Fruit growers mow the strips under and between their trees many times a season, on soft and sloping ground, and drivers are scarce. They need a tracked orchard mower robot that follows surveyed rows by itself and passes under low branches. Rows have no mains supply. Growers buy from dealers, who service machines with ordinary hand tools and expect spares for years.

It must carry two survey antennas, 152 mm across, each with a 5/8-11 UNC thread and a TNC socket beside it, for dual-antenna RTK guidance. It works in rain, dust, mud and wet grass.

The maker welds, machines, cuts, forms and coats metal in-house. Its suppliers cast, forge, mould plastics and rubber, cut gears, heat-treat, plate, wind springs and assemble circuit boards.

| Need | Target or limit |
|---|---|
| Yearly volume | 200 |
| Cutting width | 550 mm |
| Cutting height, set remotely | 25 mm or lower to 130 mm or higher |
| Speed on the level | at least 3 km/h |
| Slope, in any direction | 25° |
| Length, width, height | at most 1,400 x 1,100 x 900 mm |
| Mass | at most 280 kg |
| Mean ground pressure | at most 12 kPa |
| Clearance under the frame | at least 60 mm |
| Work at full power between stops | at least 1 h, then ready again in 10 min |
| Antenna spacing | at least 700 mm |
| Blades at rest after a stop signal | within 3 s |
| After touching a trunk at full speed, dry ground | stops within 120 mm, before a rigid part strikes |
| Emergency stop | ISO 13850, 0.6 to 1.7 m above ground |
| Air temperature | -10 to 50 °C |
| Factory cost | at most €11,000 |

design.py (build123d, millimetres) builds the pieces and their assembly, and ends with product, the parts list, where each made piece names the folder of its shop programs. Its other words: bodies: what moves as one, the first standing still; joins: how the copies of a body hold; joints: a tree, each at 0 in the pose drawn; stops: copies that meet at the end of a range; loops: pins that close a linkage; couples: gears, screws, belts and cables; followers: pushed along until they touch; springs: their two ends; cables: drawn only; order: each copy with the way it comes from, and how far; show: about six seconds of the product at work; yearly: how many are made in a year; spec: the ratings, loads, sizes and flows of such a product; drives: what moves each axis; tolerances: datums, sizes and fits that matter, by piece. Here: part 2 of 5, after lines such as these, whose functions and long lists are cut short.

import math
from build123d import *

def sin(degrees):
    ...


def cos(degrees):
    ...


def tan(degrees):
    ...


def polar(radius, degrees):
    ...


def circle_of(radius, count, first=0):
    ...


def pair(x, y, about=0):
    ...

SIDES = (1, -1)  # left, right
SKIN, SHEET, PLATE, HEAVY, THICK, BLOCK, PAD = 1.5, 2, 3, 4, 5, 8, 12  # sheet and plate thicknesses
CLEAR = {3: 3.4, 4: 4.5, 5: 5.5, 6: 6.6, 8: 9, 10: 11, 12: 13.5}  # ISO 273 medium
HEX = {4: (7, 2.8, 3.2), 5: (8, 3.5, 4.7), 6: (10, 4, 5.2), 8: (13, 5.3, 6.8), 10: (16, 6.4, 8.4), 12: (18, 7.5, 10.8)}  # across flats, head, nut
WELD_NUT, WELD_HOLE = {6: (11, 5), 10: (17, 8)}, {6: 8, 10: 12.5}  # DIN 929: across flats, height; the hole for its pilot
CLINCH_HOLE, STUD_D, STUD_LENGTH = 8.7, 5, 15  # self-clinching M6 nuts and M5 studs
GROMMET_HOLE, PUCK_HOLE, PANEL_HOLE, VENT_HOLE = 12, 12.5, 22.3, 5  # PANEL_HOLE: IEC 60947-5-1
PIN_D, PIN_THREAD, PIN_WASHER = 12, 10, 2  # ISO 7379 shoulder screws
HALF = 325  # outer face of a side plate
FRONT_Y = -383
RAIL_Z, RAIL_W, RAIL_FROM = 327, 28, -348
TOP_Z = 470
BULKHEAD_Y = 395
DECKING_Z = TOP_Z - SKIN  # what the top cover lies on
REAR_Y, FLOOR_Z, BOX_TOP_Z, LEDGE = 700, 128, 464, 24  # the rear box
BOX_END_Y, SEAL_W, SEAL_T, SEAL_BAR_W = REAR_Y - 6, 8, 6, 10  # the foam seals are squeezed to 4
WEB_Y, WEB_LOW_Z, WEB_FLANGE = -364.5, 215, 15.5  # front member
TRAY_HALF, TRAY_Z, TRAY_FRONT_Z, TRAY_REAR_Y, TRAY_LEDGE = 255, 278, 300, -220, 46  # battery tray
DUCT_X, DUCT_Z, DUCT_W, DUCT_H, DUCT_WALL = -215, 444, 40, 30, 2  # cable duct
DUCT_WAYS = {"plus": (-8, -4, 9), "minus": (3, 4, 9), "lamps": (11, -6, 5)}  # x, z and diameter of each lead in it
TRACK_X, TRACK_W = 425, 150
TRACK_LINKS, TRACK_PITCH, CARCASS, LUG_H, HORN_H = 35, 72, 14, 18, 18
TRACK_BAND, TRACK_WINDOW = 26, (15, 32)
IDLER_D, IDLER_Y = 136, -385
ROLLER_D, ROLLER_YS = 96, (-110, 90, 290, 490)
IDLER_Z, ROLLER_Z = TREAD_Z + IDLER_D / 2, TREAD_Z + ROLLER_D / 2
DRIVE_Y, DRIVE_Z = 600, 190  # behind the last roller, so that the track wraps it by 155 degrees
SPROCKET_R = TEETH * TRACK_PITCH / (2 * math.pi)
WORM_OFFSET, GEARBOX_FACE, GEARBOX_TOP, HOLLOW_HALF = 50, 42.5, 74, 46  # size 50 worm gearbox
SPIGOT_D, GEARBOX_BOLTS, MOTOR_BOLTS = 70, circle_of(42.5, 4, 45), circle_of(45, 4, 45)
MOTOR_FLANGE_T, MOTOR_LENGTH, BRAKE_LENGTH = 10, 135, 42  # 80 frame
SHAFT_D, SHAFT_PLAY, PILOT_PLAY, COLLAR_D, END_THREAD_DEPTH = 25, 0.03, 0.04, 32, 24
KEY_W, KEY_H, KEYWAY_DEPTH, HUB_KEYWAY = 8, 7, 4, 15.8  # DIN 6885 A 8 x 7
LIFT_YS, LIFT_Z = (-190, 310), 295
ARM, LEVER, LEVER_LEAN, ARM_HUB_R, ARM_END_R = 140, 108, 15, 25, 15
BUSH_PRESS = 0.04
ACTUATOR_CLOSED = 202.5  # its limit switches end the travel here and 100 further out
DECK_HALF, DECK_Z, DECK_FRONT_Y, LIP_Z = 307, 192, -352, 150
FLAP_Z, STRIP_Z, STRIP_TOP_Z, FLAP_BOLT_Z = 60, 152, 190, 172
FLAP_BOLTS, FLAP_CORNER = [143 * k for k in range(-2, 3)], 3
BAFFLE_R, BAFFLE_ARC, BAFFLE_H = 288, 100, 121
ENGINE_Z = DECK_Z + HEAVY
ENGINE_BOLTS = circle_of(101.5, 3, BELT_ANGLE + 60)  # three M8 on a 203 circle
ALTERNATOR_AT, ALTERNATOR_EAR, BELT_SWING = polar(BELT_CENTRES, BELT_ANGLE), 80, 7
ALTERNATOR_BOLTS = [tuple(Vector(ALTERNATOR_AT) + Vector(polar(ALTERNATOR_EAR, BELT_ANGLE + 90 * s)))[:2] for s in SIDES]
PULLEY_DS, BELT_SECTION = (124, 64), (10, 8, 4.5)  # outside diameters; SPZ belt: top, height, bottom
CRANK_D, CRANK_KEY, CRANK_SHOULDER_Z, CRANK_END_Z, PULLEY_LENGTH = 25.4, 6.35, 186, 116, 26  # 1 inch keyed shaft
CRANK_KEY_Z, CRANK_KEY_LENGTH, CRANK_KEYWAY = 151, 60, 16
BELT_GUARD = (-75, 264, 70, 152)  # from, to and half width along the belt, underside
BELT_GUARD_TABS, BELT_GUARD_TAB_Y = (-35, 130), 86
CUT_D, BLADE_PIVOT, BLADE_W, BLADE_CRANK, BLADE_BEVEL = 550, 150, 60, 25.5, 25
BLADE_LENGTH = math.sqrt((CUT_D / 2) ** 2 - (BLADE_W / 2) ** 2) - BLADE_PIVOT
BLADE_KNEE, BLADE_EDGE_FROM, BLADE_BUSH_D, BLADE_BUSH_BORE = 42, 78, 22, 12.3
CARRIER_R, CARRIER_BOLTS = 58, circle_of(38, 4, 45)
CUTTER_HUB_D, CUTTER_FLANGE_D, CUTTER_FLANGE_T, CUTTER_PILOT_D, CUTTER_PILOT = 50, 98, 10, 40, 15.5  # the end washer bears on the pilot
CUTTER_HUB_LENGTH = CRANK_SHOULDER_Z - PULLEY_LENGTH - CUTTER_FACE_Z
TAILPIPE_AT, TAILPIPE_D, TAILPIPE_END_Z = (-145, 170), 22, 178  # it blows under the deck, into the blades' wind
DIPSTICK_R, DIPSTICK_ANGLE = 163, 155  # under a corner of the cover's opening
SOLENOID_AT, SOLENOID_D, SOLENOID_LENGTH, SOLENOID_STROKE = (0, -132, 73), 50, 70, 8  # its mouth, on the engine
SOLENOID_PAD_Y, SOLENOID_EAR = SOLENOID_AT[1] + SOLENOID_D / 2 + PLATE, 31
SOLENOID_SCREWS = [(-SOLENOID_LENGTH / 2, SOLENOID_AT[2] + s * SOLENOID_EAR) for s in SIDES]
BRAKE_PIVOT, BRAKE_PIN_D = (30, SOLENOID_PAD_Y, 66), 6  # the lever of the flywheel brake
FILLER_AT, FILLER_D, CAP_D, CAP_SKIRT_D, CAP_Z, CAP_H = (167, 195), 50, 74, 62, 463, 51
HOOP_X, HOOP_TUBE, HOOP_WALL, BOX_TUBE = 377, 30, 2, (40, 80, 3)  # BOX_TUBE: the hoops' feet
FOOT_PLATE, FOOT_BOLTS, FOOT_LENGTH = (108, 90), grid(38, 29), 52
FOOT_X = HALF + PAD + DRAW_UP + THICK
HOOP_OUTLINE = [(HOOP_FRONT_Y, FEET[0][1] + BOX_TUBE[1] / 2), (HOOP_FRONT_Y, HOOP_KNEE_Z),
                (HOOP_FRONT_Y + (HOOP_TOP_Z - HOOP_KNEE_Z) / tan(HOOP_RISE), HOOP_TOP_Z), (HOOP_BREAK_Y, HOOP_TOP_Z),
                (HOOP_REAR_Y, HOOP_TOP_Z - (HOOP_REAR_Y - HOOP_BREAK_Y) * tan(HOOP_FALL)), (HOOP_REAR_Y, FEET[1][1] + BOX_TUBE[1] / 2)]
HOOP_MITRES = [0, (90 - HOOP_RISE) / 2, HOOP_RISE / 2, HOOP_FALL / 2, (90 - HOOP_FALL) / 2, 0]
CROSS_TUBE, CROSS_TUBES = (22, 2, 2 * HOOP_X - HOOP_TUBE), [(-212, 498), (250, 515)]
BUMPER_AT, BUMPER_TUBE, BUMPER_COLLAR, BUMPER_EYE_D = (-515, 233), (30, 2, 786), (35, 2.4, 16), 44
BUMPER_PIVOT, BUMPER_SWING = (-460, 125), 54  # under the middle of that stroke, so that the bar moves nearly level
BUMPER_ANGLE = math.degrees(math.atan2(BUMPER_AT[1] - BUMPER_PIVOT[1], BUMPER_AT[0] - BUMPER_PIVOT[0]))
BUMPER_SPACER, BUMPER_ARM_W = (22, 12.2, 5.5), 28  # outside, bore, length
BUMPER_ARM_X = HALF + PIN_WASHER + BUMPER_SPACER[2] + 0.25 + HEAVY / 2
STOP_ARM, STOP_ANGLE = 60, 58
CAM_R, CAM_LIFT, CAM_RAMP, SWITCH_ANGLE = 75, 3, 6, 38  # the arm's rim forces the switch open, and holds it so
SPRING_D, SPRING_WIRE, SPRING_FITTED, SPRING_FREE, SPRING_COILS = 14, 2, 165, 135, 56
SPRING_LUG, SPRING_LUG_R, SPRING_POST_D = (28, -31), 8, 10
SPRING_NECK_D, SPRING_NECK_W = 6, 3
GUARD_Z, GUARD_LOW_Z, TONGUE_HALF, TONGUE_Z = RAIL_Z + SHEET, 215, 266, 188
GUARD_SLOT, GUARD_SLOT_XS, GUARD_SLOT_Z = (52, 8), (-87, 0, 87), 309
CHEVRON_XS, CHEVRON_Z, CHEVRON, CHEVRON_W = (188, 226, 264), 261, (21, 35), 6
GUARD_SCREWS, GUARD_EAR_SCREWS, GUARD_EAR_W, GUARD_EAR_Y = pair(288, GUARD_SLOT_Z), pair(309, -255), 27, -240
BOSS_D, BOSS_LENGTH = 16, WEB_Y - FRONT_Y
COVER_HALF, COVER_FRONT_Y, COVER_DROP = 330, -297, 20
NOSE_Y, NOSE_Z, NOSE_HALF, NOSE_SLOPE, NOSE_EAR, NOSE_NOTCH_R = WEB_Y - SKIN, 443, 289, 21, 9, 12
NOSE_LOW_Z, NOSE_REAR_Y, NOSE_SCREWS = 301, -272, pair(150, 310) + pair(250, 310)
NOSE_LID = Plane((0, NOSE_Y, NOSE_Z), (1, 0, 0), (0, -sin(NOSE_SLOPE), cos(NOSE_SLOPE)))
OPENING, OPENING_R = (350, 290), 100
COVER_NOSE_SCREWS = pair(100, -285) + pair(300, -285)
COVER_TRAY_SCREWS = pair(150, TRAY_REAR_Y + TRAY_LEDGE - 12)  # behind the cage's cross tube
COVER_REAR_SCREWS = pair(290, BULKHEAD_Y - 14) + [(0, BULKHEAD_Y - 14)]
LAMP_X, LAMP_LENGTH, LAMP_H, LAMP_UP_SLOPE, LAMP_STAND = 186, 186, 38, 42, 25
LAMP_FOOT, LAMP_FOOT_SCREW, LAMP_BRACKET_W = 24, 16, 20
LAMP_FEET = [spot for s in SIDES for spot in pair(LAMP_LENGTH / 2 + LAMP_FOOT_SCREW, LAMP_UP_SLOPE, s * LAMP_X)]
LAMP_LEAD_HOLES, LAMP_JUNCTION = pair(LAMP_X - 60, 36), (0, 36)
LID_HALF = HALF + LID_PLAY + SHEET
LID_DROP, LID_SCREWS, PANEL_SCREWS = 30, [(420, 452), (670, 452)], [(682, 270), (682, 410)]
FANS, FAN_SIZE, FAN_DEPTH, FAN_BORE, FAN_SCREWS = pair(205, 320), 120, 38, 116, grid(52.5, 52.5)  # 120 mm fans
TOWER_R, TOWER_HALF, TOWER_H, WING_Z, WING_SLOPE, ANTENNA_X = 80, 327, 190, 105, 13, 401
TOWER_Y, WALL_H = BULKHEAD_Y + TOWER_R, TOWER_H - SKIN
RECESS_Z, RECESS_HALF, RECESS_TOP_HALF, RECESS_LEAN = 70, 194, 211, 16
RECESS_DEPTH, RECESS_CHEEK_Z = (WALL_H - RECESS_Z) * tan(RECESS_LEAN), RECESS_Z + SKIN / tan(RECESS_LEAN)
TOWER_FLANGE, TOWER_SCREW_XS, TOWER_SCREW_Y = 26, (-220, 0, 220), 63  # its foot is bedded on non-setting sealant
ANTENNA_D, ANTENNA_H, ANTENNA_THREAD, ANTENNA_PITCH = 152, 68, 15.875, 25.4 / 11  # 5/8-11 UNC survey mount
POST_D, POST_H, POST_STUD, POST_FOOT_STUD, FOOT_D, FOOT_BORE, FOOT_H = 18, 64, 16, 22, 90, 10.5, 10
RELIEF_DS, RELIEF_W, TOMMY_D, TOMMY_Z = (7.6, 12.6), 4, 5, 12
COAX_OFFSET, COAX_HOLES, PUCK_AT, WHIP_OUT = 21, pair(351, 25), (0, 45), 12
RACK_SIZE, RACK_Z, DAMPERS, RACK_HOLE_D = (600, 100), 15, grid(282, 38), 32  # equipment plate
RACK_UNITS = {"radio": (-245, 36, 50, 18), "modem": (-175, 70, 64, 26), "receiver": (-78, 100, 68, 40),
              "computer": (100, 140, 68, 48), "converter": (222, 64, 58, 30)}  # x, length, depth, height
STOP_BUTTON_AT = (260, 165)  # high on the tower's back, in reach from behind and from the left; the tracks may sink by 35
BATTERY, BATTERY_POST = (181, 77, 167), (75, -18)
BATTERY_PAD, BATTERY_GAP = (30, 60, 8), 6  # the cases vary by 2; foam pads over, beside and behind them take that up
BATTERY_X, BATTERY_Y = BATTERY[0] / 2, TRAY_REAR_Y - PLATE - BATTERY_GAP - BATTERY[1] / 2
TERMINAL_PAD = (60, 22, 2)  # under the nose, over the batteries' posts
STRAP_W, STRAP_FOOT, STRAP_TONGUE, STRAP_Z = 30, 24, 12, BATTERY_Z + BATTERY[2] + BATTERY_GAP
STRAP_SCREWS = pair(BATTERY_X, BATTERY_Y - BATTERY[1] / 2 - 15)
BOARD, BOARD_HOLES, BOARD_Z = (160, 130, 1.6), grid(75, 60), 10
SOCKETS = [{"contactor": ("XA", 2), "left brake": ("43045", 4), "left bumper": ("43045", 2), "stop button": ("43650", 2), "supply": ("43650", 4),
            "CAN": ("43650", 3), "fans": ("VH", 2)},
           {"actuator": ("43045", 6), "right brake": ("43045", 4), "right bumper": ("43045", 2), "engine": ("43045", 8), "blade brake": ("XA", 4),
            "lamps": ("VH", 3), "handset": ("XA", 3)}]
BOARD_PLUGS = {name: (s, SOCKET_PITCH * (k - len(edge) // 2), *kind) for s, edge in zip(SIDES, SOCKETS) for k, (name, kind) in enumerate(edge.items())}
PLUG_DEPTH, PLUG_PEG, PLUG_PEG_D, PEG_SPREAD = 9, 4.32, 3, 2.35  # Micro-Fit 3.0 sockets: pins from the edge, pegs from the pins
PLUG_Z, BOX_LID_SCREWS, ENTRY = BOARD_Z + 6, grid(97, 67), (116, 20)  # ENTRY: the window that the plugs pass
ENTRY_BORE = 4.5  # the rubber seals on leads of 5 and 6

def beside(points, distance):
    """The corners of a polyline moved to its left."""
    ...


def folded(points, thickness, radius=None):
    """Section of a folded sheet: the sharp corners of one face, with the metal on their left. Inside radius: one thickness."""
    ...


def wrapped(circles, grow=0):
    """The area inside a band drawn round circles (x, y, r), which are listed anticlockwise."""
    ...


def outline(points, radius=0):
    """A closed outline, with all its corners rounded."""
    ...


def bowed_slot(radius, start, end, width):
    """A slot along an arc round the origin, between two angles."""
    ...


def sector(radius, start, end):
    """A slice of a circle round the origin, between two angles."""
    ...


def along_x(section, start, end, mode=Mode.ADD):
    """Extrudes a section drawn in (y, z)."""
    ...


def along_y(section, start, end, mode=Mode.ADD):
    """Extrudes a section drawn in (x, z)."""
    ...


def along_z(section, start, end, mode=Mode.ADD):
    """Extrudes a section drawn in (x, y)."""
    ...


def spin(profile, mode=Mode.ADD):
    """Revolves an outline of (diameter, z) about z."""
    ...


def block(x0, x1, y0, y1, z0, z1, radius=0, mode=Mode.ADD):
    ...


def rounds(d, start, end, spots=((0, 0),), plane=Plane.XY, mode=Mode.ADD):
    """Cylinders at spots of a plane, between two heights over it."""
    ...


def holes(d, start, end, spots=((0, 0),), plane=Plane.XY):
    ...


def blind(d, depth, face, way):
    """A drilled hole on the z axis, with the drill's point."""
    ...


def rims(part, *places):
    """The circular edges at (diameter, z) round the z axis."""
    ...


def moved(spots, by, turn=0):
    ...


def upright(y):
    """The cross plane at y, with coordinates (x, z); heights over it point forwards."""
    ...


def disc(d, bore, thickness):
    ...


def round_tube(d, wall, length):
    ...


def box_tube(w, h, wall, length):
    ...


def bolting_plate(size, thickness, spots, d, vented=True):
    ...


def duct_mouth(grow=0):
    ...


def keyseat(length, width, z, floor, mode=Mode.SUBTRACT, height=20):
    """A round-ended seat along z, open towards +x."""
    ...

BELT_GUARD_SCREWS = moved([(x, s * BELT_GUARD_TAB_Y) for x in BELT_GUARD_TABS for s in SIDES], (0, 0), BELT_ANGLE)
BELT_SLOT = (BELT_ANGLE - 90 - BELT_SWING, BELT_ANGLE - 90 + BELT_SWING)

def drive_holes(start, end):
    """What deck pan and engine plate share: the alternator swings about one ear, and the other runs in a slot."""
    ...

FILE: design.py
def make_engine_plate():
    slot_end = moved([polar(2 * ALTERNATOR_EAR, BELT_SLOT[1])], ALTERNATOR_BOLTS[0])[0]
    with BuildPart() as plate:
        along_z(wrapped([(0, 0, 122), (*slot_end, 20), (*ALTERNATOR_AT, 62), (*ALTERNATOR_BOLTS[0], 20)]), 0, HEAVY)
        drive_holes(0, HEAVY)
        holes(WELD_HOLE[6], 0, HEAVY, BELT_GUARD_SCREWS)
    return plate.part


def make_deck_baffle():
    with BuildPart() as baffle:
        revolve(Plane.XZ * outline([(BAFFLE_R, 0), (BAFFLE_R + SHEET, 0), (BAFFLE_R + SHEET, -BAFFLE_H), (BAFFLE_R, -BAFFLE_H)]), Axis.Z, BAFFLE_ARC)
    return baffle.part


def make_deck_lug():
    """From its pin."""
    foot = DECK_Z - LIFT_Z
    with BuildPart() as lug:
        along_x(wrapped([(0, 0, ARM_END_R), (2, foot - 10, ARM_END_R), (66, foot - 10, ARM_END_R)]), -BLOCK / 2, BLOCK / 2)
        block(-BLOCK, BLOCK, -20, 100, foot - 30, foot, mode=Mode.SUBTRACT)
        holes(PIN_THREAD, -BLOCK, BLOCK, plane=Plane.YZ)
    return lug.part


def make_belt_guard():
    """x runs along the belt from the crankshaft; z = 0 is the deck's underside."""
    start, end, half, under = BELT_GUARD
    low, rim, corner, reach = under - DECK_Z + PLATE, -5, 2 * SKIN + 1, BELT_GUARD_TAB_Y + 10
    with BuildPart() as guard:
        along_x(folded([(-half, rim), (-half, low), (half, low), (half, rim)], SKIN), start + corner, end - corner)
        along_y(folded([(start, -1), (start, low), (end, low), (end, -1)], SKIN), corner - half, half - corner)
        for x in BELT_GUARD_TABS:
            along_x(folded([(-reach, -SKIN), (-half, -SKIN), (-half, low), (half, low), (half, -SKIN), (reach, -SKIN)], SKIN), x - 15, x + 15)
        holes(CUTTER_HUB_D + 4, low, low + SKIN)
        holes(CLEAR[6], -SKIN, 0, [(x, s * BELT_GUARD_TAB_Y) for x in BELT_GUARD_TABS for s in SIDES])
    return guard.part


def make_cutter_hub():
    """z = 0 lies on the upper carrier."""
    bore = CRANK_D + PILOT_PLAY
    with BuildPart() as hub:
        rounds(CUTTER_PILOT_D, -CUTTER_PILOT, 0)
        rounds(CUTTER_FLANGE_D, 0, CUTTER_FLANGE_T)
        rounds(CUTTER_HUB_D, CUTTER_FLANGE_T, CUTTER_HUB_LENGTH)
        holes(bore, -CUTTER_PILOT, CUTTER_HUB_LENGTH)
        fillet(rims(hub, (CUTTER_HUB_D, CUTTER_FLANGE_T)), 3)
        chamfer(rims(hub, (bore, CUTTER_HUB_LENGTH), (CUTTER_PILOT_D, -CUTTER_PILOT), (CUTTER_HUB_D, CUTTER_HUB_LENGTH)), 0.8)
        block(0, CRANK_KEYWAY, -CRANK_KEY / 2, CRANK_KEY / 2, -CUTTER_PILOT, CUTTER_HUB_LENGTH, mode=Mode.SUBTRACT)
        holes(8, 0, CUTTER_FLANGE_T, CARRIER_BOLTS)
    return hub.part


def make_blade_carrier():
    with BuildPart() as carrier:
        with BuildSketch() as blank:
            for s in SIDES:
                add(wrapped([(0, 0, CARRIER_R), (s * BLADE_PIVOT, 0, BLADE_W / 2 - 4)]))
        extrude(amount=THICK)
        holes(CUTTER_PILOT_D + 0.2, 0, THICK)
        holes(CLEAR[8], 0, THICK, CARRIER_BOLTS)
        holes(12.4, 0, THICK, pair(BLADE_PIVOT, 0))
    return carrier.part


def make_carrier_spacer():
    with BuildPart() as spacer:
        add(disc(CUTTER_FLANGE_D, CUTTER_PILOT_D + 0.3, THICK))
        holes(CLEAR[8], 0, THICK, CARRIER_BOLTS)
    return spacer.part


def blade_blank():
    """From its pivot, at the height of the cut. It is cranked down, so that the bolts ride above the stubble."""
    half, knee = BLADE_W / 2, BLADE_KNEE
    with BuildPart() as blade:
        along_y(folded([(0, BLADE_CRANK), (knee, BLADE_CRANK), (knee + BLADE_CRANK, 0), (BLADE_LENGTH, 0)], HEAVY, 3 * HEAVY), -half, half)
        rounds(BLADE_W, BLADE_CRANK, BLADE_CRANK + HEAVY)
        holes(BLADE_BUSH_D + 0.4, BLADE_CRANK, BLADE_CRANK + HEAVY)
    return blade.part


def make_swing_blade():
    """Both edges are bevelled."""
    half, land = BLADE_W / 2, (HEAVY + 1) / tan(BLADE_BEVEL)
    with BuildPart() as blade:
        add(blade_blank())
        for s in SIDES:
            along_x(outline([(s * half, 0), (s * half, HEAVY + 1), (s * (half - land), HEAVY + 1)]), BLADE_EDGE_FROM, BLADE_LENGTH, Mode.SUBTRACT)
    return blade.part


def make_blade_bush():
    return disc(BLADE_BUSH_D, BLADE_BUSH_BORE, THICK)


def flap_strip(low, thickness):
    """From the middle bolt."""
    with BuildPart() as strip:
        block(-DECK_HALF, DECK_HALF, low - FLAP_BOLT_Z, STRIP_TOP_Z - FLAP_BOLT_Z, 0, thickness, FLAP_CORNER)
        holes(CLEAR[6], 0, thickness, [(x, 0) for x in FLAP_BOLTS])
    return strip.part


def make_flap():
    return flap_strip(FLAP_Z, HEAVY)


def make_flap_strip():
    return flap_strip(STRIP_Z, PLATE)


# ================================================================ Cage and bumper
HOOP_LINE = beside(HOOP_OUTLINE, -HOOP_TUBE / 2)


def hoop_cut(k):
    """Length on the centre line and the two mitres of a hoop's tube."""
    return (HOOP_LINE[k + 1] - HOOP_LINE[k]).length, -HOOP_MITRES[k], HOOP_MITRES[k + 1]


def hoop_tube(k):
    """Along z; +x is the outside of the hoop."""
    length, start, end = hoop_cut(k)
    with BuildPart() as tube:
        with Locations((0, 0, -HOOP_TUBE)):
            add(box_tube(HOOP_TUBE, HOOP_TUBE, HOOP_WALL, length + 2 * HOOP_TUBE))
        split(bisect_by=Plane((0, 0, 0), z_dir=(-sin(start), 0, cos(start))))
        split(bisect_by=Plane((0, 0, length), z_dir=(sin(end), 0, -cos(end))))
    return tube.part


def make_hoop_front_leg():
    return hoop_tube(0)


def make_hoop_front_slope():
    return hoop_tube(1)


def make_hoop_top():
    return hoop_tube(2)


def make_hoop_rear_slope():
    return hoop_tube(3)


def make_hoop_rear_leg():
    return hoop_tube(4)


def make_cross_tube():
    d, wall, length = CROSS_TUBE
    with BuildPart() as tube:
        add(round_tube(d, wall, length))
        holes(VENT_HOLE, 0, d, [(0, length / 2)], upright(0))  # vents it while it is welded
    return tube.part


def make_hoop_foot():
    with BuildPart() as foot:
        add(box_tube(*BOX_TUBE, FOOT_LENGTH))
        holes(VENT_HOLE, -BOX_TUBE[1], BOX_TUBE[1], [(0, HOOP_X - FOOT_X)], upright(0))  # vents and drains the hoop
    return foot.part


def make_foot_plate():
    return bolting_plate(FOOT_PLATE, THICK, FOOT_BOLTS, CLEAR[8], vented=False)


def make_bumper_bar():
    return round_tube(*BUMPER_TUBE)


def make_bumper_collar():
    return round_tube(*BUMPER_COLLAR)


def make_bumper_arm():
    """From its pivot. The quadrant carries the stop slot, and its rim is the switch's cam; the lug under it takes the spring."""
    eye, half = Vector(BUMPER_AT) - Vector(BUMPER_PIVOT), BUMPER_ARM_W / 2
    overrun, foot = math.degrees(0.2 / STOP_ARM), SWITCH_ANGLE + 1
    with BuildPart() as arm:
        with BuildSketch() as blank:
            add(wrapped([(0, 0, half), (eye.X, eye.Y, half)]))
            add(wrapped([(0, 0, half), (*SPRING_LUG, SPRING_LUG_R)]))
            add(sector(CAM_R, SWITCH_ANGLE - CAM_RAMP, foot))
            add(outline([(0, 0), polar(CAM_R, foot), polar(CAM_R + CAM_LIFT, foot + CAM_RAMP)]))
            add(sector(CAM_R + CAM_LIFT, foot + CAM_RAMP, BUMPER_ANGLE))
            with Locations(eye):
                Circle(BUMPER_EYE_D / 2)
                Circle(BUMPER_COLLAR[0] / 2 + 0.15, mode=Mode.SUBTRACT)
            add(bowed_slot(STOP_ARM, STOP_ANGLE + overrun, STOP_ANGLE + BUMPER_SWING - overrun, PIN_D + 0.4), mode=Mode.SUBTRACT)
            Circle(PIN_D / 2 + 0.15, mode=Mode.SUBTRACT)
            with Locations(SPRING_LUG):
                Circle(2, mode=Mode.SUBTRACT)
        along_x(blank.sketch, -HEAVY / 2, HEAVY / 2)
    return arm.part


def make_bumper_spacer():
    return disc(*BUMPER_SPACER)


def make_bumper_spring():
    return round_tube(SPRING_D, SPRING_WIRE, SPRING_FITTED)


# ================================================================ Covers
def make_guard():
    face = FRONT_Y - SHEET
    with BuildPart() as guard:
        along_x(folded([(GUARD_EAR_Y, GUARD_Z), (face, GUARD_Z), (face, GUARD_LOW_Z)], SHEET), -HALF, HALF)
        along_y(outline([(-TONGUE_HALF, TONGUE_Z), (TONGUE_HALF, TONGUE_Z), (TONGUE_HALF, GUARD_Z - 30), (-TONGUE_HALF, GUARD_Z - 30)], 4), face, FRONT_Y)
        block(GUARD_EAR_W - HALF, HALF - GUARD_EAR_W, NOSE_Y - 1, 0, RAIL_Z, GUARD_Z, 4, Mode.SUBTRACT)
        with BuildSketch() as vents:
            with Locations(*[(x, GUARD_SLOT_Z) for x in GUARD_SLOT_XS]):
                SlotOverall(*GUARD_SLOT)
            for s in SIDES:
                for x in CHEVRON_XS:
                    for up in SIDES:
                        add(wrapped([(s * x, CHEVRON_Z, CHEVRON_W / 2), (s * (x - CHEVRON[0]), CHEVRON_Z + up * CHEVRON[1], CHEVRON_W / 2)]))
        along_y(vents.sketch, face, FRONT_Y, Mode.SUBTRACT)
        holes(CLEAR[6], 0, SHEET, GUARD_SCREWS, upright(FRONT_Y))
        holes(CLEAR[6], RAIL_Z, GUARD_Z, GUARD_EAR_SCREWS)
    return guard.part


def make_nose_cover():
    """It draws off forwards from under the top cover, and bares the batteries and the main fuse."""
    crest = NOSE_Y + (DECKING_Z - NOSE_Z) / tan(NOSE_SLOPE)
    with BuildPart() as nose:
        along_x(folded([(NOSE_REAR_Y, DECKING_Z), (crest, DECKING_Z), (NOSE_Y, NOSE_Z), (NOSE_Y, NOSE_LOW_Z)], SKIN), -COVER_HALF, COVER_HALF)
        for s in SIDES:
            notch = [(s * NOSE_HALF, 0), (s * 400, 0), (s * 400, NOSE_Z - NOSE_EAR), (s * NOSE_HALF, NOSE_Z - NOSE_EAR)]
            along_y(outline(notch, NOSE_NOTCH_R), NOSE_Y, NOSE_Y + SKIN, Mode.SUBTRACT)
            block(s * (GUARD_SCREWS[0][0] - BOSS_D), s * 400, NOSE_Y, WEB_Y, NOSE_LOW_Z, GUARD_SLOT_Z + BOSS_D - 3, mode=Mode.SUBTRACT)  # for the guard's boss
            block(s * (COVER_HALF - 2 * SKIN - 1), s * 400, COVER_FRONT_Y - 1, 0, NOSE_Z, TOP_Z, mode=Mode.SUBTRACT)  # for the cover's sides
        holes(CLEAR[6], -SKIN, 0, NOSE_SCREWS, upright(NOSE_Y))
        holes(CLINCH_HOLE, DECKING_Z - SKIN, DECKING_Z, COVER_NOSE_SCREWS)
        holes(CLINCH_HOLE, -SKIN, 0, LAMP_FEET, NOSE_LID)
        holes(GROMMET_HOLE, -SKIN, 0, LAMP_LEAD_HOLES, NOSE_LID)
        holes(CLEAR[6], -SKIN, 0, [LAMP_JUNCTION], NOSE_LID)
    return nose.part


def make_lamp_bracket():
    """From the lamp's end face, on the lid."""
    half = LAMP_BRACKET_W / 2
    with BuildPart() as bracket:
        along_y(folded([(0, LAMP_STAND), (0, 0), (LAMP_FOOT, 0)], SHEET), -half, half)
        rounds(LAMP_BRACKET_W, 0, SHEET, [(0, LAMP_STAND)], Plane.YZ)
        holes(CLEAR[6], 0, SHEET, [(0, LAMP_STAND)], Plane.YZ)
        holes(CLEAR[6], 0, SHEET, [(LAMP_FOOT_SCREW, 0)])
    return bracket.part


def make_top_cover():
    """From the cutter's axis, on its top face. The engine's starter rises through the opening. It draws off forwards under the cage."""
    with BuildPart() as cover:
        along_y(folded([(COVER_HALF, -COVER_DROP), (COVER_HALF, 0), (-COVER_HALF, 0), (-COVER_HALF, -COVER_DROP)], SKIN), COVER_FRONT_Y, BULKHEAD_Y - 0.5)
        with BuildSketch(Plane.XY.offset(-SKIN)):
            RectangleRounded(*OPENING, OPENING_R)
        extrude(amount=SKIN, mode=Mode.SUBTRACT)
        holes(CAP_SKIRT_D + 4, -SKIN, 0, [FILLER_AT])
        holes(CLEAR[6], -SKIN, 0, COVER_NOSE_SCREWS + COVER_TRAY_SCREWS + COVER_REAR_SCREWS)
    return cover.part


TOWER_SCREWS = [(x, s * TOWER_SCREW_Y) for s in (-1, 1) for x in TOWER_SCREW_XS]


def make_rear_lid():
    """From the middle of the tower's foot."""
    half, front, rear, corner = LID_HALF, -TOWER_R, REAR_Y + SHEET - TOWER_Y, 2 * SHEET + 1
    with BuildPart() as lid:
        along_y(folded([(half, -LID_DROP), (half, 0), (-half, 0), (-half, -LID_DROP)], SHEET), front, rear - corner)
        along_x(folded([(rear, -LID_DROP), (rear, 0), (front, 0)], SHEET), corner - half, half - corner)
        holes(CLEAR[6], -SHEET, 0, TOWER_SCREWS + DAMPERS)
        holes(RACK_HOLE_D, -SHEET, 0)
        holes(CLEAR[6], -half, half, moved(LID_SCREWS, (-TOWER_Y, -TOP_Z)), Plane.YZ)
    return lid.part


def make_rear_panel():
    """y = 0 is its outer face."""
    half, low, corner = LID_HALF, FLOOR_Z - PLATE, 2 * SHEET + 2
    with BuildPart() as panel:
        along_z(folded([(half, -30), (half, 0), (-half, 0), (-half, -30)], SHEET), low, TOP_Z - LID_DROP - 2)
        block(corner - half, half - corner, -SHEET, 0, low, BOX_TOP_Z)
        holes(FAN_BORE, 0, SHEET, FANS, upright(0))
        holes(CLEAR[4], 0, SHEET, [spot for fan in FANS for spot in moved(FAN_SCREWS, fan)], upright(0))
        holes(CLEAR[6], -half, half, moved(PANEL_SCREWS, (-REAR_Y, 0)), Plane.YZ)
    return panel.part


def make_battery_strap():
    """From the tray, under the middle of the battery."""
    front, top = -BATTERY[1] / 2, STRAP_Z - TRAY_Z
    with BuildPart() as strap:
        along_x(folded([(front - STRAP_FOOT, 0), (front, 0), (front, top), (BATTERY[1] / 2 + STRAP_TONGUE, top)], SHEET),
                -STRAP_W / 2, STRAP_W / 2)
        holes(CLEAR[6], 0, SHEET, [(0, STRAP_SCREWS[0][1] - BATTERY_Y)])
    return strap.part


# ================================================================ Antenna tower: welded, the seams ground smooth
def tower_wall():
    """The front half of the skin: flat between the antennas, rolled round to the tips of the wings."""
    tip = ANTENNA_X + TOWER_R + 1
    wing = [(TOWER_HALF, 2 * SKIN), (TOWER_HALF, WING_Z), (tip, WING_Z + (tip - TOWER_HALF) * tan(WING_SLOPE)), (tip, WALL_H)]
    with BuildPart() as wall:
        with BuildSketch():
            SlotCenterToCenter(2 * ANTENNA_X, 2 * TOWER_R)
            SlotCenterToCenter(2 * ANTENNA_X, 2 * (TOWER_R - SKIN), mode=Mode.SUBTRACT)
        extrude(amount=WALL_H)
        along_y(outline(wing + [(-x, z) for x, z in wing[::-1]]), -TOWER_R, 0, Mode.INTERSECT)
        along_x(folded([(-TOWER_R, 20), (-TOWER_R, 0), (TOWER_FLANGE - TOWER_R, 0)], SKIN), 2 * SKIN - TOWER_HALF, TOWER_HALF - 2 * SKIN)
        holes(CLINCH_HOLE, 0, SKIN, TOWER_SCREWS[:3])
    return wall.part


def make_tower_rear_wall():
    with BuildPart() as wall:
        add(tower_wall())
        holes(PANEL_HOLE, 0, TOWER_R, [(-STOP_BUTTON_AT[0], STOP_BUTTON_AT[1])], upright(0))
    return wall.part


def make_tower_front_wall():
    with BuildPart() as wall:
        add(tower_wall())
        edge = [(RECESS_HALF, RECESS_Z), (RECESS_HALF, RECESS_CHEEK_Z), (RECESS_TOP_HALF, WALL_H)]
        along_y(outline(edge + [(-x, z) for x, z in edge[::-1]]), -TOWER_R, 0, Mode.SUBTRACT)
    return wall.part


WING_UNDERSIDE = Plane((TOWER_HALF, 0, WING_Z), (cos(WING_SLOPE), 0, sin(WING_SLOPE)), (-sin(WING_SLOPE), 0, cos(WING_SLOPE)))


def make_tower_end():
    """The upright end and the underside of a wing."""
    half, reach = TOWER_R - SKIN, (ANTENNA_X - TOWER_HALF) / cos(WING_SLOPE)
    with BuildPart() as end:
        along_y(folded([(TOWER_HALF, 0), (TOWER_HALF, WING_Z), *moved([polar(reach, WING_SLOPE)], (TOWER_HALF, WING_Z))], SKIN), -half, half)
        with BuildSketch(WING_UNDERSIDE):
            with Locations((reach, 0)):
                Ellipse(half / cos(WING_SLOPE), half)
            split(bisect_by=Plane.YZ.offset(reach))
        extrude(amount=SKIN)
        holes(CLEAR[6], 0, SKIN, [(WHIP_OUT, 0)], WING_UNDERSIDE)
    return end.part


def make_tower_top():
    with BuildPart() as top:
        with BuildSketch():
            SlotCenterToCenter(2 * ANTENNA_X, 2 * TOWER_R)
            add(outline(pair(RECESS_TOP_HALF, -TOWER_R) + pair(RECESS_HALF, RECESS_DEPTH - TOWER_R)[::-1]), mode=Mode.SUBTRACT)
        extrude(amount=SKIN)
        holes(WELD_HOLE[10], 0, SKIN, pair(ANTENNA_X, 0))
        holes(GROMMET_HOLE, 0, SKIN, COAX_HOLES)
        holes(PUCK_HOLE, 0, SKIN, [PUCK_AT])
    return top.part


RECESS_LIFT = SKIN * sin(RECESS_LEAN)
RECESS_FACE = Plane((0, -TOWER_R, RECESS_Z + RECESS_LIFT), (1, 0, 0), (0, -cos(RECESS_LEAN), sin(RECESS_LEAN)))


def make_recess_panel():
    with BuildPart() as panel:
        block(-RECESS_HALF, RECESS_HALF, 0, (WALL_H - RECESS_Z - RECESS_LIFT) / cos(RECESS_LEAN), -SKIN, 0)
    return panel.part


def recess_cheek(side):
    """The middle plane of a cheek of the recess, and its three corners in it."""
    low = Vector(side * RECESS_HALF, SKIN - TOWER_R, RECESS_CHEEK_Z)
    front = Vector(side * RECESS_TOP_HALF, SKIN - TOWER_R, WALL_H)
    back = Vector(side * RECESS_HALF, RECESS_DEPTH - TOWER_R, WALL_H)
    plane = Plane(low, back - low, (back - low).cross(front - low))
    return plane.offset(side * SKIN / 2), [tuple(plane.to_local_coords(corner))[:2] for corner in (low, back, front)]


def make_recess_cheek():
    with BuildPart() as cheek:
        along_z(outline(recess_cheek(1)[1]), -SKIN / 2, SKIN / 2)
    return cheek.part


def make_antenna_post():
    """z = 0 stands on the foot."""
    with BuildPart() as post:
        rounds(10, -POST_FOOT_STUD, 0)
        rounds(POST_D, 0, POST_H)
        rounds(ANTENNA_THREAD, POST_H, POST_H + POST_STUD)
        chamfer(rims(post, (10, -POST_FOOT_STUD), (ANTENNA_THREAD, POST_H + POST_STUD)), 1.2)
        for root, z in zip(RELIEF_DS, (-RELIEF_W, POST_H)):  # thread reliefs
            spin([(root, z), (POST_D, z), (POST_D, z + RELIEF_W), (root, z + RELIEF_W)], Mode.SUBTRACT)
        holes(TOMMY_D, -POST_D, POST_D, [(0, TOMMY_Z)], Plane.YZ)  # a bar screws it in, with thread lock
    return post.part


def make_antenna_foot():
    with BuildPart() as foot:
        add(disc(FOOT_D, FOOT_BORE, FOOT_H))
        chamfer(rims(foot, (FOOT_D, FOOT_H)), 2)
    return foot.part


def rack_screws(name):
    x, _, depth, _ = RACK_UNITS[name]
    return [(x, s * (depth / 2 + 7)) for s in SIDES]


RACK_SCREWS = [spot for name in RACK_UNITS for spot in rack_screws(name)]


def make_equipment_plate():
    with BuildPart() as plate:
        add(bolting_plate(RACK_SIZE, HEAVY, DAMPERS, CLEAR[6], vented=False))
        holes(RACK_HOLE_D, 0, HEAVY)
        holes(4, 0, HEAVY, RACK_SCREWS)
    return plate.part


def make_control_board():
    with BuildPart() as board:
        with BuildSketch():
            Rectangle(*BOARD[:2])
            with Locations(*BOARD_HOLES):
                Circle(1.6, mode=Mode.SUBTRACT)
            for s, y, series, ways in BOARD_PLUGS.values():
                if series in ("43045", "43650"):
                    spread = PEG_SPREAD if ways == (8 if series == "43045" else 4) else 0  # the long sockets have two pegs
                    with Locations(*{(s * (BOARD[0] / 2 - PLUG_DEPTH + PLUG_PEG), y + way * spread) for way in SIDES}):
                        Circle(PLUG_PEG_D / 2, mode=Mode.SUBTRACT)
        extrude(amount=BOARD[2])
    return board.part


# ================================================================ Standard parts
def hexagon(flats, start, end):
    """A hexagon with its corners turned off at both ends."""
    corners, edge = flats / cos(30), 0.062 * flats
    along_z(outline(circle_of(corners / 2, 6)), start, end)
    for face, way in ((start, 1), (end, -1)):
        spin([(flats - 0.02, face), (corners + 1, face), (corners + 1, face + way * edge * 1.3)], Mode.SUBTRACT)


def shank(d, start, length):
    lead = min(0.6, 0.12 * d)
    spin([(0, start), (d, start), (d, start - length + lead), (d - 2 * lead, start - length), (0, start - length)])


def socket(flats, top, depth):
    along_z(outline(circle_of(flats / cos(30) / 2, 6)), top - depth, top, Mode.SUBTRACT)


def hex_bolt(d, length):
    with BuildPart() as bolt:
        hexagon(HEX[d][0], 0, HEX[d][1])
        shank(d, 0, length)
    return bolt.part


def cap_screw(d, length):
    head, key = {3: (5.5, 2.5), 4: (7, 3), 5: (8.5, 4), 6: (10, 5), 8: (13, 6)}[d]
    with BuildPart() as screw:
        rounds(head, 0, d)
        chamfer(rims(screw, (head, d)), 0.09 * d)
        socket(key, d, 0.55 * d)
        shank(d, 0, length)
    return screw.part


def button_screw(length):
    """ISO 7380, M6."""
    with BuildPart() as screw:
        with BuildSketch(Plane.XZ):
            with BuildLine():
                Polyline((2.4, 3.3), (0, 3.3), (0, 0), (5.25, 0), (5.25, 0.5))
                RadiusArc((5.25, 0.5), (2.4, 3.3), -5.6)
            make_face()
        revolve(axis=Axis.Z)
        socket(4, 3.3, 2)
        shank(6, 0, length)
    return screw.part


def shoulder_screw(shoulder):
    """ISO 7379; z = 0 is the shoulder's end, which seats on the work."""
    with BuildPart() as screw:
        rounds(PIN_D, 0, shoulder)
        rounds(18, shoulder, shoulder + 9)
        chamfer(rims(screw, (18, shoulder + 9)), 0.8)
        socket(6, shoulder + 9, 5)
        shank(PIN_THREAD, 0, 16)
    return screw.part


def nut(d, height=None, insert=0):
    flats, height = HEX[d][0], height or HEX[d][2]
    with BuildPart() as part:
        hexagon(flats, 0, height)
        if insert:
            spin([(0, height), (0.94 * flats, height), (0.8 * flats, height + insert), (0, height + insert)])
        holes(d, 0, height + insert)
    return part.part


def lock_nut(d):
    return nut(d, insert=1.8 if d == 4 else 0.3 * d)


def clinch_nut():
    with BuildPart() as part:
        spin([(6, -0.9), (CLINCH_HOLE, -0.9), (CLINCH_HOLE, 0), (11, 0), (11, 4), (6, 4)])
    return part.part


def weld_nut(d):
    flats, height = WELD_NUT[d]
    with BuildPart() as part:
        hexagon(flats, 0, height)
        rounds(WELD_HOLE[d] - 0.1, -0.6, 0)
        holes(d, -0.6, height)
    return part.part


def clinch_stud():
    """z = 0 is the sheet's far face."""
    with BuildPart() as stud:
        spin([(0, 0), (STUD_D, 0), (STUD_D, STUD_LENGTH - 0.6), (STUD_D - 1.2, STUD_LENGTH), (0, STUD_LENGTH)])
    return stud.part


def panel_nut(d, flats, height):
    with BuildPart() as part:
        hexagon(flats, 0, height)
        holes(d, 0, height)
    return part.part


def bearing_rings(bore, outside, width):
    race = bore + 0.32 * (outside - bore)
    return disc(race, bore, width), disc(outside, race + 0.6, width)


def flanged_bush(bore, seat, flange, lip, length):
    outside = seat + BUSH_PRESS
    with BuildPart() as bush:
        spin([(bore, lip - length), (outside, lip - length), (outside, 0), (flange, 0), (flange, lip), (bore, lip)])
    return bush.part


def parallel_key(length, width, height):
    with BuildPart() as key:
        keyseat(length, width, 0, 0, Mode.ADD, height)
    return key.part


def grommet(hole, bore, wall, leads=((0, 0),)):
    """z = 0 is the wall's outer face."""
    with BuildPart() as part:
        spin([(0, 2), (hole + 2, 2), (hole + 4, 0), (hole, 0), (hole, -wall), (hole + 2, -wall), (hole - 1, -wall - 2), (0, -wall - 2)])
        holes(bore, -wall - 2, 2, leads)
    return part.part

def make_duct_plug():
    """A split rubber block that grips the leads; y = 0 is its middle."""
    with BuildPart() as plug:
        along_y(duct_mouth(0.4), -6, 6)
        for x, z, d in DUCT_WAYS.values():
            holes(d, -6, 6, [(DUCT_X + x, DUCT_Z + z)], upright(0))
    return plug.part


def make_cable_clip():
    """It snaps into the side plate, whose outer face is z = 0."""
    with BuildPart() as clip:
        block(-4, 4, -5, 5, 0, 8, 1)
        spin([(0, 0), (CLEAR[6], 0), (CLEAR[6], -HEAVY), (CLEAR[6] + 1, -HEAVY), (CLEAR[6] - 1, -HEAVY - 3), (0, -HEAVY - 3)])
        holes(5, -4, 4, [(0, 4)], Plane.YZ)
    return clip.part


def make_cable_entry():
    """A split rubber block that closes a window of the control box round its leads; x = 0 is its middle."""
    y, z = ENTRY[0] / 2 + 0.4, ENTRY[1] / 2 + 0.4
    with BuildPart() as entry:
        along_x(outline([(-y, -z), (y, -z), (y, z), (-y, z)], 4), -4, 4)
        holes(ENTRY_BORE, -4, 4, [(BOARD_PLUGS[name][1], 0) for name in SOCKETS[0]], Plane.YZ)
    return entry.part


def vent_plug(hole, wall):
    with BuildPart() as plug:
        spin([(0, 4), (hole + 3, 4), (hole + 5, 0), (hole, 0), (hole, -wall), (hole + 1, -wall), (hole - 1, -wall - 3), (0, -wall - 3)])
    return plug.part


def make_bumper_plug():
    d, wall, _ = BUMPER_TUBE
    with BuildPart() as plug:
        spin([(0, 2), (d - 2, 2), (d, 1), (d, 0), (d - 4, 0), (d - 4, -12), (d - 8, -12), (d - 8, -1), (0, -1)])
        for z in (-4, -8):  # ribs
            spin([(d - 5, z + 1), (d - 2 * wall + 0.6, z + 1), (d - 5, z - 2)])
    return plug.part


def make_foot_plug():
    w, h, wall = BOX_TUBE
    with BuildPart() as plug:
        block(-w / 2, w / 2, -h / 2, h / 2, 0, 3, 1.5 * wall)
        block(wall - w / 2, w / 2 - wall, wall - h / 2, h / 2 - wall, -11, 0, 0.5 * wall)  # its ribs as the tube flattens them
        block(5 - w / 2, w / 2 - 5, 5 - h / 2, h / 2 - 5, -11, 0, mode=Mode.SUBTRACT)
    return plug.part


def make_panel_seal():
    """On the rear panel; the side plates' edges and the tub's lip press into it."""
    front, rear, low, top = REAR_Y - SHEET - SEAL_T, REAR_Y - SHEET, FLOOR_Z + 10, TOP_Z - SHEET - SEAL_T
    with BuildPart() as seal:
        block(-HALF, HALF, front, rear, low, top)
        block(SEAL_W - HALF, HALF - SEAL_W, front, rear, low + SEAL_W, top, mode=Mode.SUBTRACT)
    return seal.part


def make_lid_seal():
    """Under the lid; the side plates, the seal bar and the rear panel press into it."""
    front, top = BULKHEAD_Y + PLATE, TOP_Z - SHEET
    with BuildPart() as seal:
        block(-HALF, HALF, front, REAR_Y, top - SEAL_T, top)
        block(SEAL_W - HALF, HALF - SEAL_W, front + SEAL_W, REAR_Y - SEAL_W, top - SEAL_T, top, mode=Mode.SUBTRACT)
    return seal.part


def make_terminal_pad():
    x, y, thickness = TERMINAL_PAD
    with BuildPart() as pad:
        block(-x / 2, x / 2, -y / 2, y / 2, -thickness, 0, 3)
    return pad.part


def make_battery_mat():
    with BuildPart() as mat:
        block(-BATTERY[0] + 10, BATTERY[0] - 10, -35, 35, 0, PLATE, 3)
    return mat.part


def make_battery_pad():
    x, y, thickness = BATTERY_PAD
    with BuildPart() as pad:
        block(-x / 2, x / 2, -y / 2, y / 2, 0, thickness)
    return pad.part


def make_spring_post():
    """An anchor with a groove for the spring's hook."""
    neck = BUMPER_ARM_X - HALF - SPRING_NECK_W / 2
    with BuildPart() as post:
        rounds(SPRING_POST_D, 0, neck)
        rounds(SPRING_NECK_D, neck, neck + SPRING_NECK_W)
        rounds(SPRING_POST_D, neck + SPRING_NECK_W, 16)
        shank(6, 0, 12)
        socket(4, 16, 3)
    return post.part


# ================================================================ Bought units
TRACK_WHEELS = [(IDLER_Y, IDLER_Z, (IDLER_D + CARCASS) / 2), (ROLLER_YS[-1], ROLLER_Z, (ROLLER_D + CARCASS) / 2), (DRIVE_Y, DRIVE_Z, SPROCKET_R)]


def make_track():
    """Chevron lugs outside, guide horns inside, and a middle band with a window for each sprocket tooth."""
    half, back, crown = TRACK_W / 2, CARCASS / 2, CARCASS / 2 + LUG_H
    line = wrapped(TRACK_WHEELS).outer_wire()
    first = line.param_at_point(Vector(DRIVE_Y, DRIVE_Z + SPROCKET_R))

    def stations(phase):
        for k in range(TRACK_LINKS):
            u = (first + (k + phase) / TRACK_LINKS) % 1
            at, way = line.position_at(u), line.tangent_at(u)
            yield Plane((0, at.X, at.Y), (1, 0, 0), (0, way.Y, -way.X))

    edge = [(half, 2), (52, 2), (28, -22)]
    with BuildPart() as lug:
        chevron = edge + [(-x, y) for x, y in edge[::-1]]
        along_z(outline(chevron + [(x, y + 24) for x, y in chevron[::-1]]), -back + 1, crown + 2)
    with BuildPart() as horns:
        for s in SIDES:
            along_x(outline([(-13, 0), (13, 0), (5, -back - HORN_H), (-5, -back - HORN_H)]), s * 18 - 6, s * 18 + 6)
    with BuildPart() as track:
        along_x(wrapped(TRACK_WHEELS, back), -half, half)
        along_x(wrapped(TRACK_WHEELS, crown + 2), -TRACK_BAND / 2, TRACK_BAND / 2)
        with Locations(*stations(0.5)):
            add(lug.part)
        along_x(wrapped(TRACK_WHEELS, crown), -half, half, Mode.INTERSECT)
        along_x(wrapped(TRACK_WHEELS, -back), -half, half, Mode.SUBTRACT)
        with Locations(*stations(0.5)):
            add(horns.part)
        with Locations(*stations(0)):
            Box(*TRACK_WINDOW, 2 * crown + 4, mode=Mode.SUBTRACT)
    return track.part


def make_gearbox():
    """From the middle of its output, which lies along x; the worm stands upright ahead of it."""
    worm = [(0, -WORM_OFFSET)]
    with BuildPart() as box:
        along_x(outline([(-84, -60), (60, -60), (60, 60), (-84, 60)], 10), -36, 36)
        for y in (-72, -20, 20):  # cooling ribs
            block(-37, 37, y - 2, y + 2, -60, 60)
        rounds(100, -GEARBOX_FACE, GEARBOX_FACE, plane=Plane.YZ)
        rounds(SPIGOT_D, -GEARBOX_FACE - 3, GEARBOX_FACE + 3, plane=Plane.YZ)
        block(-40, 40, -WORM_OFFSET - 40, -WORM_OFFSET + 40, 60, GEARBOX_TOP, 6)
        holes(40.2, -50, 50, plane=Plane.YZ)
        holes(76, -12, 12, plane=Plane.YZ)
        holes(28.2, -50, GEARBOX_TOP, worm)
        holes(40.2, 39.9, 52.1, worm)
        holes(SPIGOT_D, GEARBOX_TOP - 4, GEARBOX_TOP, worm)
        holes(6, GEARBOX_TOP - 13, GEARBOX_TOP, moved(MOTOR_BOLTS, worm[0]))
        for s in SIDES:
            holes(8, s * GEARBOX_FACE, s * (GEARBOX_FACE - 16), GEARBOX_BOLTS, Plane.YZ)
    return box.part


def make_worm_wheel():
    with BuildPart() as wheel:
        rounds(40, -HOLLOW_HALF, HOLLOW_HALF)
        rounds(71, -11.9, 11.9)
        holes(SHAFT_D, -HOLLOW_HALF, HOLLOW_HALF)
        chamfer(rims(wheel, (SHAFT_D, HOLLOW_HALF), (SHAFT_D, -HOLLOW_HALF)), 1)
        block(0, HUB_KEYWAY, -KEY_W / 2, KEY_W / 2, -HOLLOW_HALF, HOLLOW_HALF, mode=Mode.SUBTRACT)
    return wheel.part


def make_worm():
    """z = 0 is the motor's flange."""
    with BuildPart() as worm:
        rounds(28, -GEARBOX_TOP - 49.9, -5)
        rounds(40, 40 - GEARBOX_TOP, 52 - GEARBOX_TOP)  # thrust bearing
        holes(19, -42, 0)
        block(0, 12.3, -3, 3, -42, 0, mode=Mode.SUBTRACT)
    return worm.part


def make_drive_motor():
    """80 frame: spigot 70, bolt circle 90. Its sockets look along -x."""
    with BuildPart() as motor:
        block(-40, 40, -40, 40, 0, MOTOR_FLANGE_T, 6)
        rounds(SPIGOT_D, -3, 0)
        rounds(70, MOTOR_FLANGE_T, MOTOR_LENGTH)
        with Locations((0, 0, 68)), PolarLocations(36, 20):
            Box(5, 3, 104)
        block(-46, -30, -13, 13, 40, 122, 3)
        holes(19.2, -3, MOTOR_LENGTH)
        holes(43, 24.9, 110.1)
        holes(CLEAR[6], 0, MOTOR_FLANGE_T, MOTOR_BOLTS)
    return motor.part


def make_motor_rotor():
    with BuildPart() as rotor:
        rounds(19, -40, MOTOR_LENGTH + 30)
        rounds(42, 25, 110)
        rounds(58, MOTOR_LENGTH + 6, MOTOR_LENGTH + 12)  # the brake's friction disc
        block(0, 12, -3, 3, -36, -10)
    return rotor.part


def make_motor_brake():
    """The spring-applied brake, with the encoder under its cap."""
    with BuildPart() as brake:
        rounds(76, 0, BRAKE_LENGTH)
        fillet(rims(brake, (76, BRAKE_LENGTH)), 5)
        block(-46, -30, -8, 8, 14, 30, 2)
        holes(19.4, 0, 32)
        holes(60, 5.8, 12.2)
    return brake.part


def make_actuator():
    """From its rear eye; the rod comes out along -y."""
    mouth = ACTUATOR_CLOSED - 22
    with BuildPart() as actuator:
        along_x(wrapped([(0, 0, 12), (-20, 0, 12)]), -9.5, 9.5)
        along_y(wrapped([(0, 0, 20), (0, -40, 20)]), -50, -18)
        rounds(38, 50, mouth, plane=upright(0))
        rounds(38, 50, 135, [(0, -40)], upright(0))
        holes(19.2, 57, mouth, plane=upright(0))
        holes(PIN_D + 0.1, -10, 10, plane=Plane.YZ)
    return actuator.part


def make_actuator_rod():
    with BuildPart() as rod:
        along_x(wrapped([(0, 0, 12), (8, 0, 12)]), -9.5, 9.5)
        rounds(19, -ACTUATOR_CLOSED + 58, -10, plane=upright(0))
        holes(PIN_D + 0.1, -10, 10, plane=Plane.YZ)
    return rod.part


STARTER_STUD, STARTER_EARTH, ENGINE_SOCKET, FUEL_INLET = (-196, -25, 92), (-150, -91, 60), (-30, 252, 84), (100, 100, 70)


def make_engine():
    """From the crankshaft's axis, on its mounting face. The cylinder lies to the rear."""
    with BuildPart() as engine:
        spin([(0, 0), (150, 0), (196, 30), (196, 110), (0, 110)])
        for spot in ENGINE_BOLTS:
            along_z(wrapped([(0, 0, 30), (*spot, 13)]), 0, 26)
        rounds(84, -205, -80, [(0, 64)], upright(0))
        for y in range(108, 205, 12):  # cooling fins
            along_y(outline([(-62, 20), (62, 20), (62, 108), (-62, 108)], 14), y, y + 4)
        along_y(outline([(-55, 24), (55, 24), (55, 106), (-55, 106)], 14), 205, 252)
        rounds(62, 18, 110, [(-150, -50)])  # starter
        rounds(34, 30, STARTER_STUD[2] - 10, [(-190, -28)])
        rounds(8, 80, STARTER_STUD[2], [STARTER_STUD[:2]])
        rounds(8, 70, -STARTER_EARTH[1], [STARTER_EARTH[::2]], upright(0))
        block(-150, -80, -62, -22, 40, 100)
        block(40, 112, 100, 160, 48, 92, 8)  # carburettor
        block(-100, -50, 150, 190, 50, 80)  # exhaust port
        rounds(22, 90, DIPSTICK_R, [(0, 45)], Plane.YZ.rotated((0, 0, DIPSTICK_ANGLE)))  # oil filler tube, with its dipstick
        rounds(24, 32, 175, [polar(DIPSTICK_R, DIPSTICK_ANGLE)])
        rounds(30, 175, 190, [polar(DIPSTICK_R, DIPSTICK_ANGLE)])
        block(-SOLENOID_LENGTH, 0, SOLENOID_PAD_Y, -60, SOLENOID_AT[2] - SOLENOID_EAR - 5, SOLENOID_AT[2] + SOLENOID_EAR + 5)  # brake bracket
        holes(5, 0, -14, SOLENOID_SCREWS, upright(SOLENOID_PAD_Y))
        rounds(24, 40, BRAKE_PIVOT[2] - 0.1, [BRAKE_PIVOT[:2]])
        rounds(8, 40, BRAKE_PIVOT[2] + HEAVY + 0.1, [BRAKE_PIVOT[:2]])
        rounds(13, BRAKE_PIVOT[2] + HEAVY + 0.1, BRAKE_PIVOT[2] + HEAVY + 3, [BRAKE_PIVOT[:2]])
        holes(35.2, 0, 110)
        holes(104, 24.9, 85.1)
        holes(8, 0, 22, ENGINE_BOLTS)
    return engine.part


def make_engine_shroud():
    with BuildPart() as shroud:
        rounds(290, 110, 190)
        block(-95, 95, 0, 225, 110, 190, 30)
        fillet(shroud.faces().sort_by(Axis.Z)[-1].edges(), 14)
        spin([(0, 190), (230, 190), (214, 240), (170, 262), (0, 262)])
        with Locations((0, 0, 222)), PolarLocations(112, 24):  # the fan draws air through these
            Box(20, 9, 34, mode=Mode.SUBTRACT)
        block(110, 205, 0, 86, 118, 188, 10)  # air filter; its lid looks out at the open side, over the rail
        rounds(30, 92, 150, [(88, 128)])  # elbow to the carburettor
        holes(200, 110, 165)
    return shroud.part


def make_silencer():
    with BuildPart() as silencer:
        block(-190, -100, 115, 225, 28, 108, 16)
        fillet(silencer.edges().group_by(Axis.Z)[-1] + silencer.edges().group_by(Axis.Z)[0], 8)
        rounds(TAILPIPE_D, TAILPIPE_END_Z - ENGINE_Z, 30, [TAILPIPE_AT])
        holes(TAILPIPE_D - 3, TAILPIPE_END_Z - ENGINE_Z, 40, [TAILPIPE_AT])
    return silencer.part


def make_brake_lever():
    """From its pivot. The engine's own spring pulls it on; spring and pad lie under the shroud."""
    reach = SOLENOID_AT[1] - BRAKE_PIVOT[1]
    with BuildPart() as lever:
        along_z(wrapped([(0, 0, 8), (0, reach - 3, 8)]), 0, HEAVY)
        along_z(wrapped([(0, reach + 1, BRAKE_PIN_D / 2 + 0.05), (0, reach - 20, BRAKE_PIN_D / 2 + 0.05)]), 0, HEAVY, Mode.SUBTRACT)
        holes(8.1, 0, HEAVY)
    return lever.part


def make_brake_solenoid():
    """From its mouth. While it has current it holds the flywheel brake off."""
    foot, ear = SOLENOID_D / 2, SOLENOID_EAR + 5
    with BuildPart() as solenoid:
        rounds(SOLENOID_D, -SOLENOID_LENGTH, 0, plane=Plane.YZ)
        block(-SOLENOID_LENGTH, 0, 0, foot, -12, 12)
        block(-SOLENOID_LENGTH, 0, foot, foot + PLATE, -ear, ear)
        holes(16.1, -45, 0, plane=Plane.YZ)
        holes(CLEAR[5], -PLATE, 0, moved(SOLENOID_SCREWS, (0, -SOLENOID_AT[2])), upright(foot))
    return solenoid.part


def make_solenoid_plunger():
    """As pulled in; its pin stands in the brake lever's fork."""
    pin, low = BRAKE_PIVOT[0], BRAKE_PIVOT[2] - SOLENOID_AT[2]
    with BuildPart() as plunger:
        rounds(16, -45, 12, plane=Plane.YZ)
        along_z(wrapped([(10, 0, 6), (pin, 0, 6)]), -2, 2)
        rounds(BRAKE_PIN_D, low - 2, 0, [(pin, 0)])
    return plunger.part


def make_crankshaft():
    shoulder, end = CRANK_SHOULDER_Z - ENGINE_Z, CRANK_END_Z - ENGINE_Z
    with BuildPart() as crank:
        rounds(CRANK_D, end, shoulder)
        rounds(35, shoulder, 120)
        rounds(100, 25, 85)
        rounds(180, 120, 150)  # flywheel and fan
        chamfer(rims(crank, (CRANK_D, end)), 1)
        blind(10, 30, end, 1)
        keyseat(CRANK_KEY_LENGTH, CRANK_KEY, CRANK_KEY_Z - ENGINE_Z, (CRANK_D - CRANK_KEY) / 2 - 0.2)
    return crank.part


def belt_groove(d, z):
    top, height, bottom = BELT_SECTION
    spin([(d + 2, z - top / 2), (d, z - top / 2), (d - 2 * height, z - bottom / 2), (d - 2 * height - 4, z - 1.5), (d - 2 * height - 4, z + 1.5),
          (d - 2 * height, z + bottom / 2), (d, z + top / 2), (d + 2, z + top / 2)], Mode.SUBTRACT)


def make_engine_pulley():
    """From the middle of its groove."""
    half = PULLEY_LENGTH / 2
    with BuildPart() as pulley:
        spin([(CRANK_D, -half), (50, -half), (50, -3), (94, -3), (94, -8), (PULLEY_DS[0], -8), (PULLEY_DS[0], 8), (94, 8), (94, 3), (50, 3),
              (50, half), (CRANK_D, half)])
        belt_groove(PULLEY_DS[0], 0)
        block(0, CRANK_KEYWAY, -CRANK_KEY / 2, CRANK_KEY / 2, -half, half, mode=Mode.SUBTRACT)
    return pulley.part
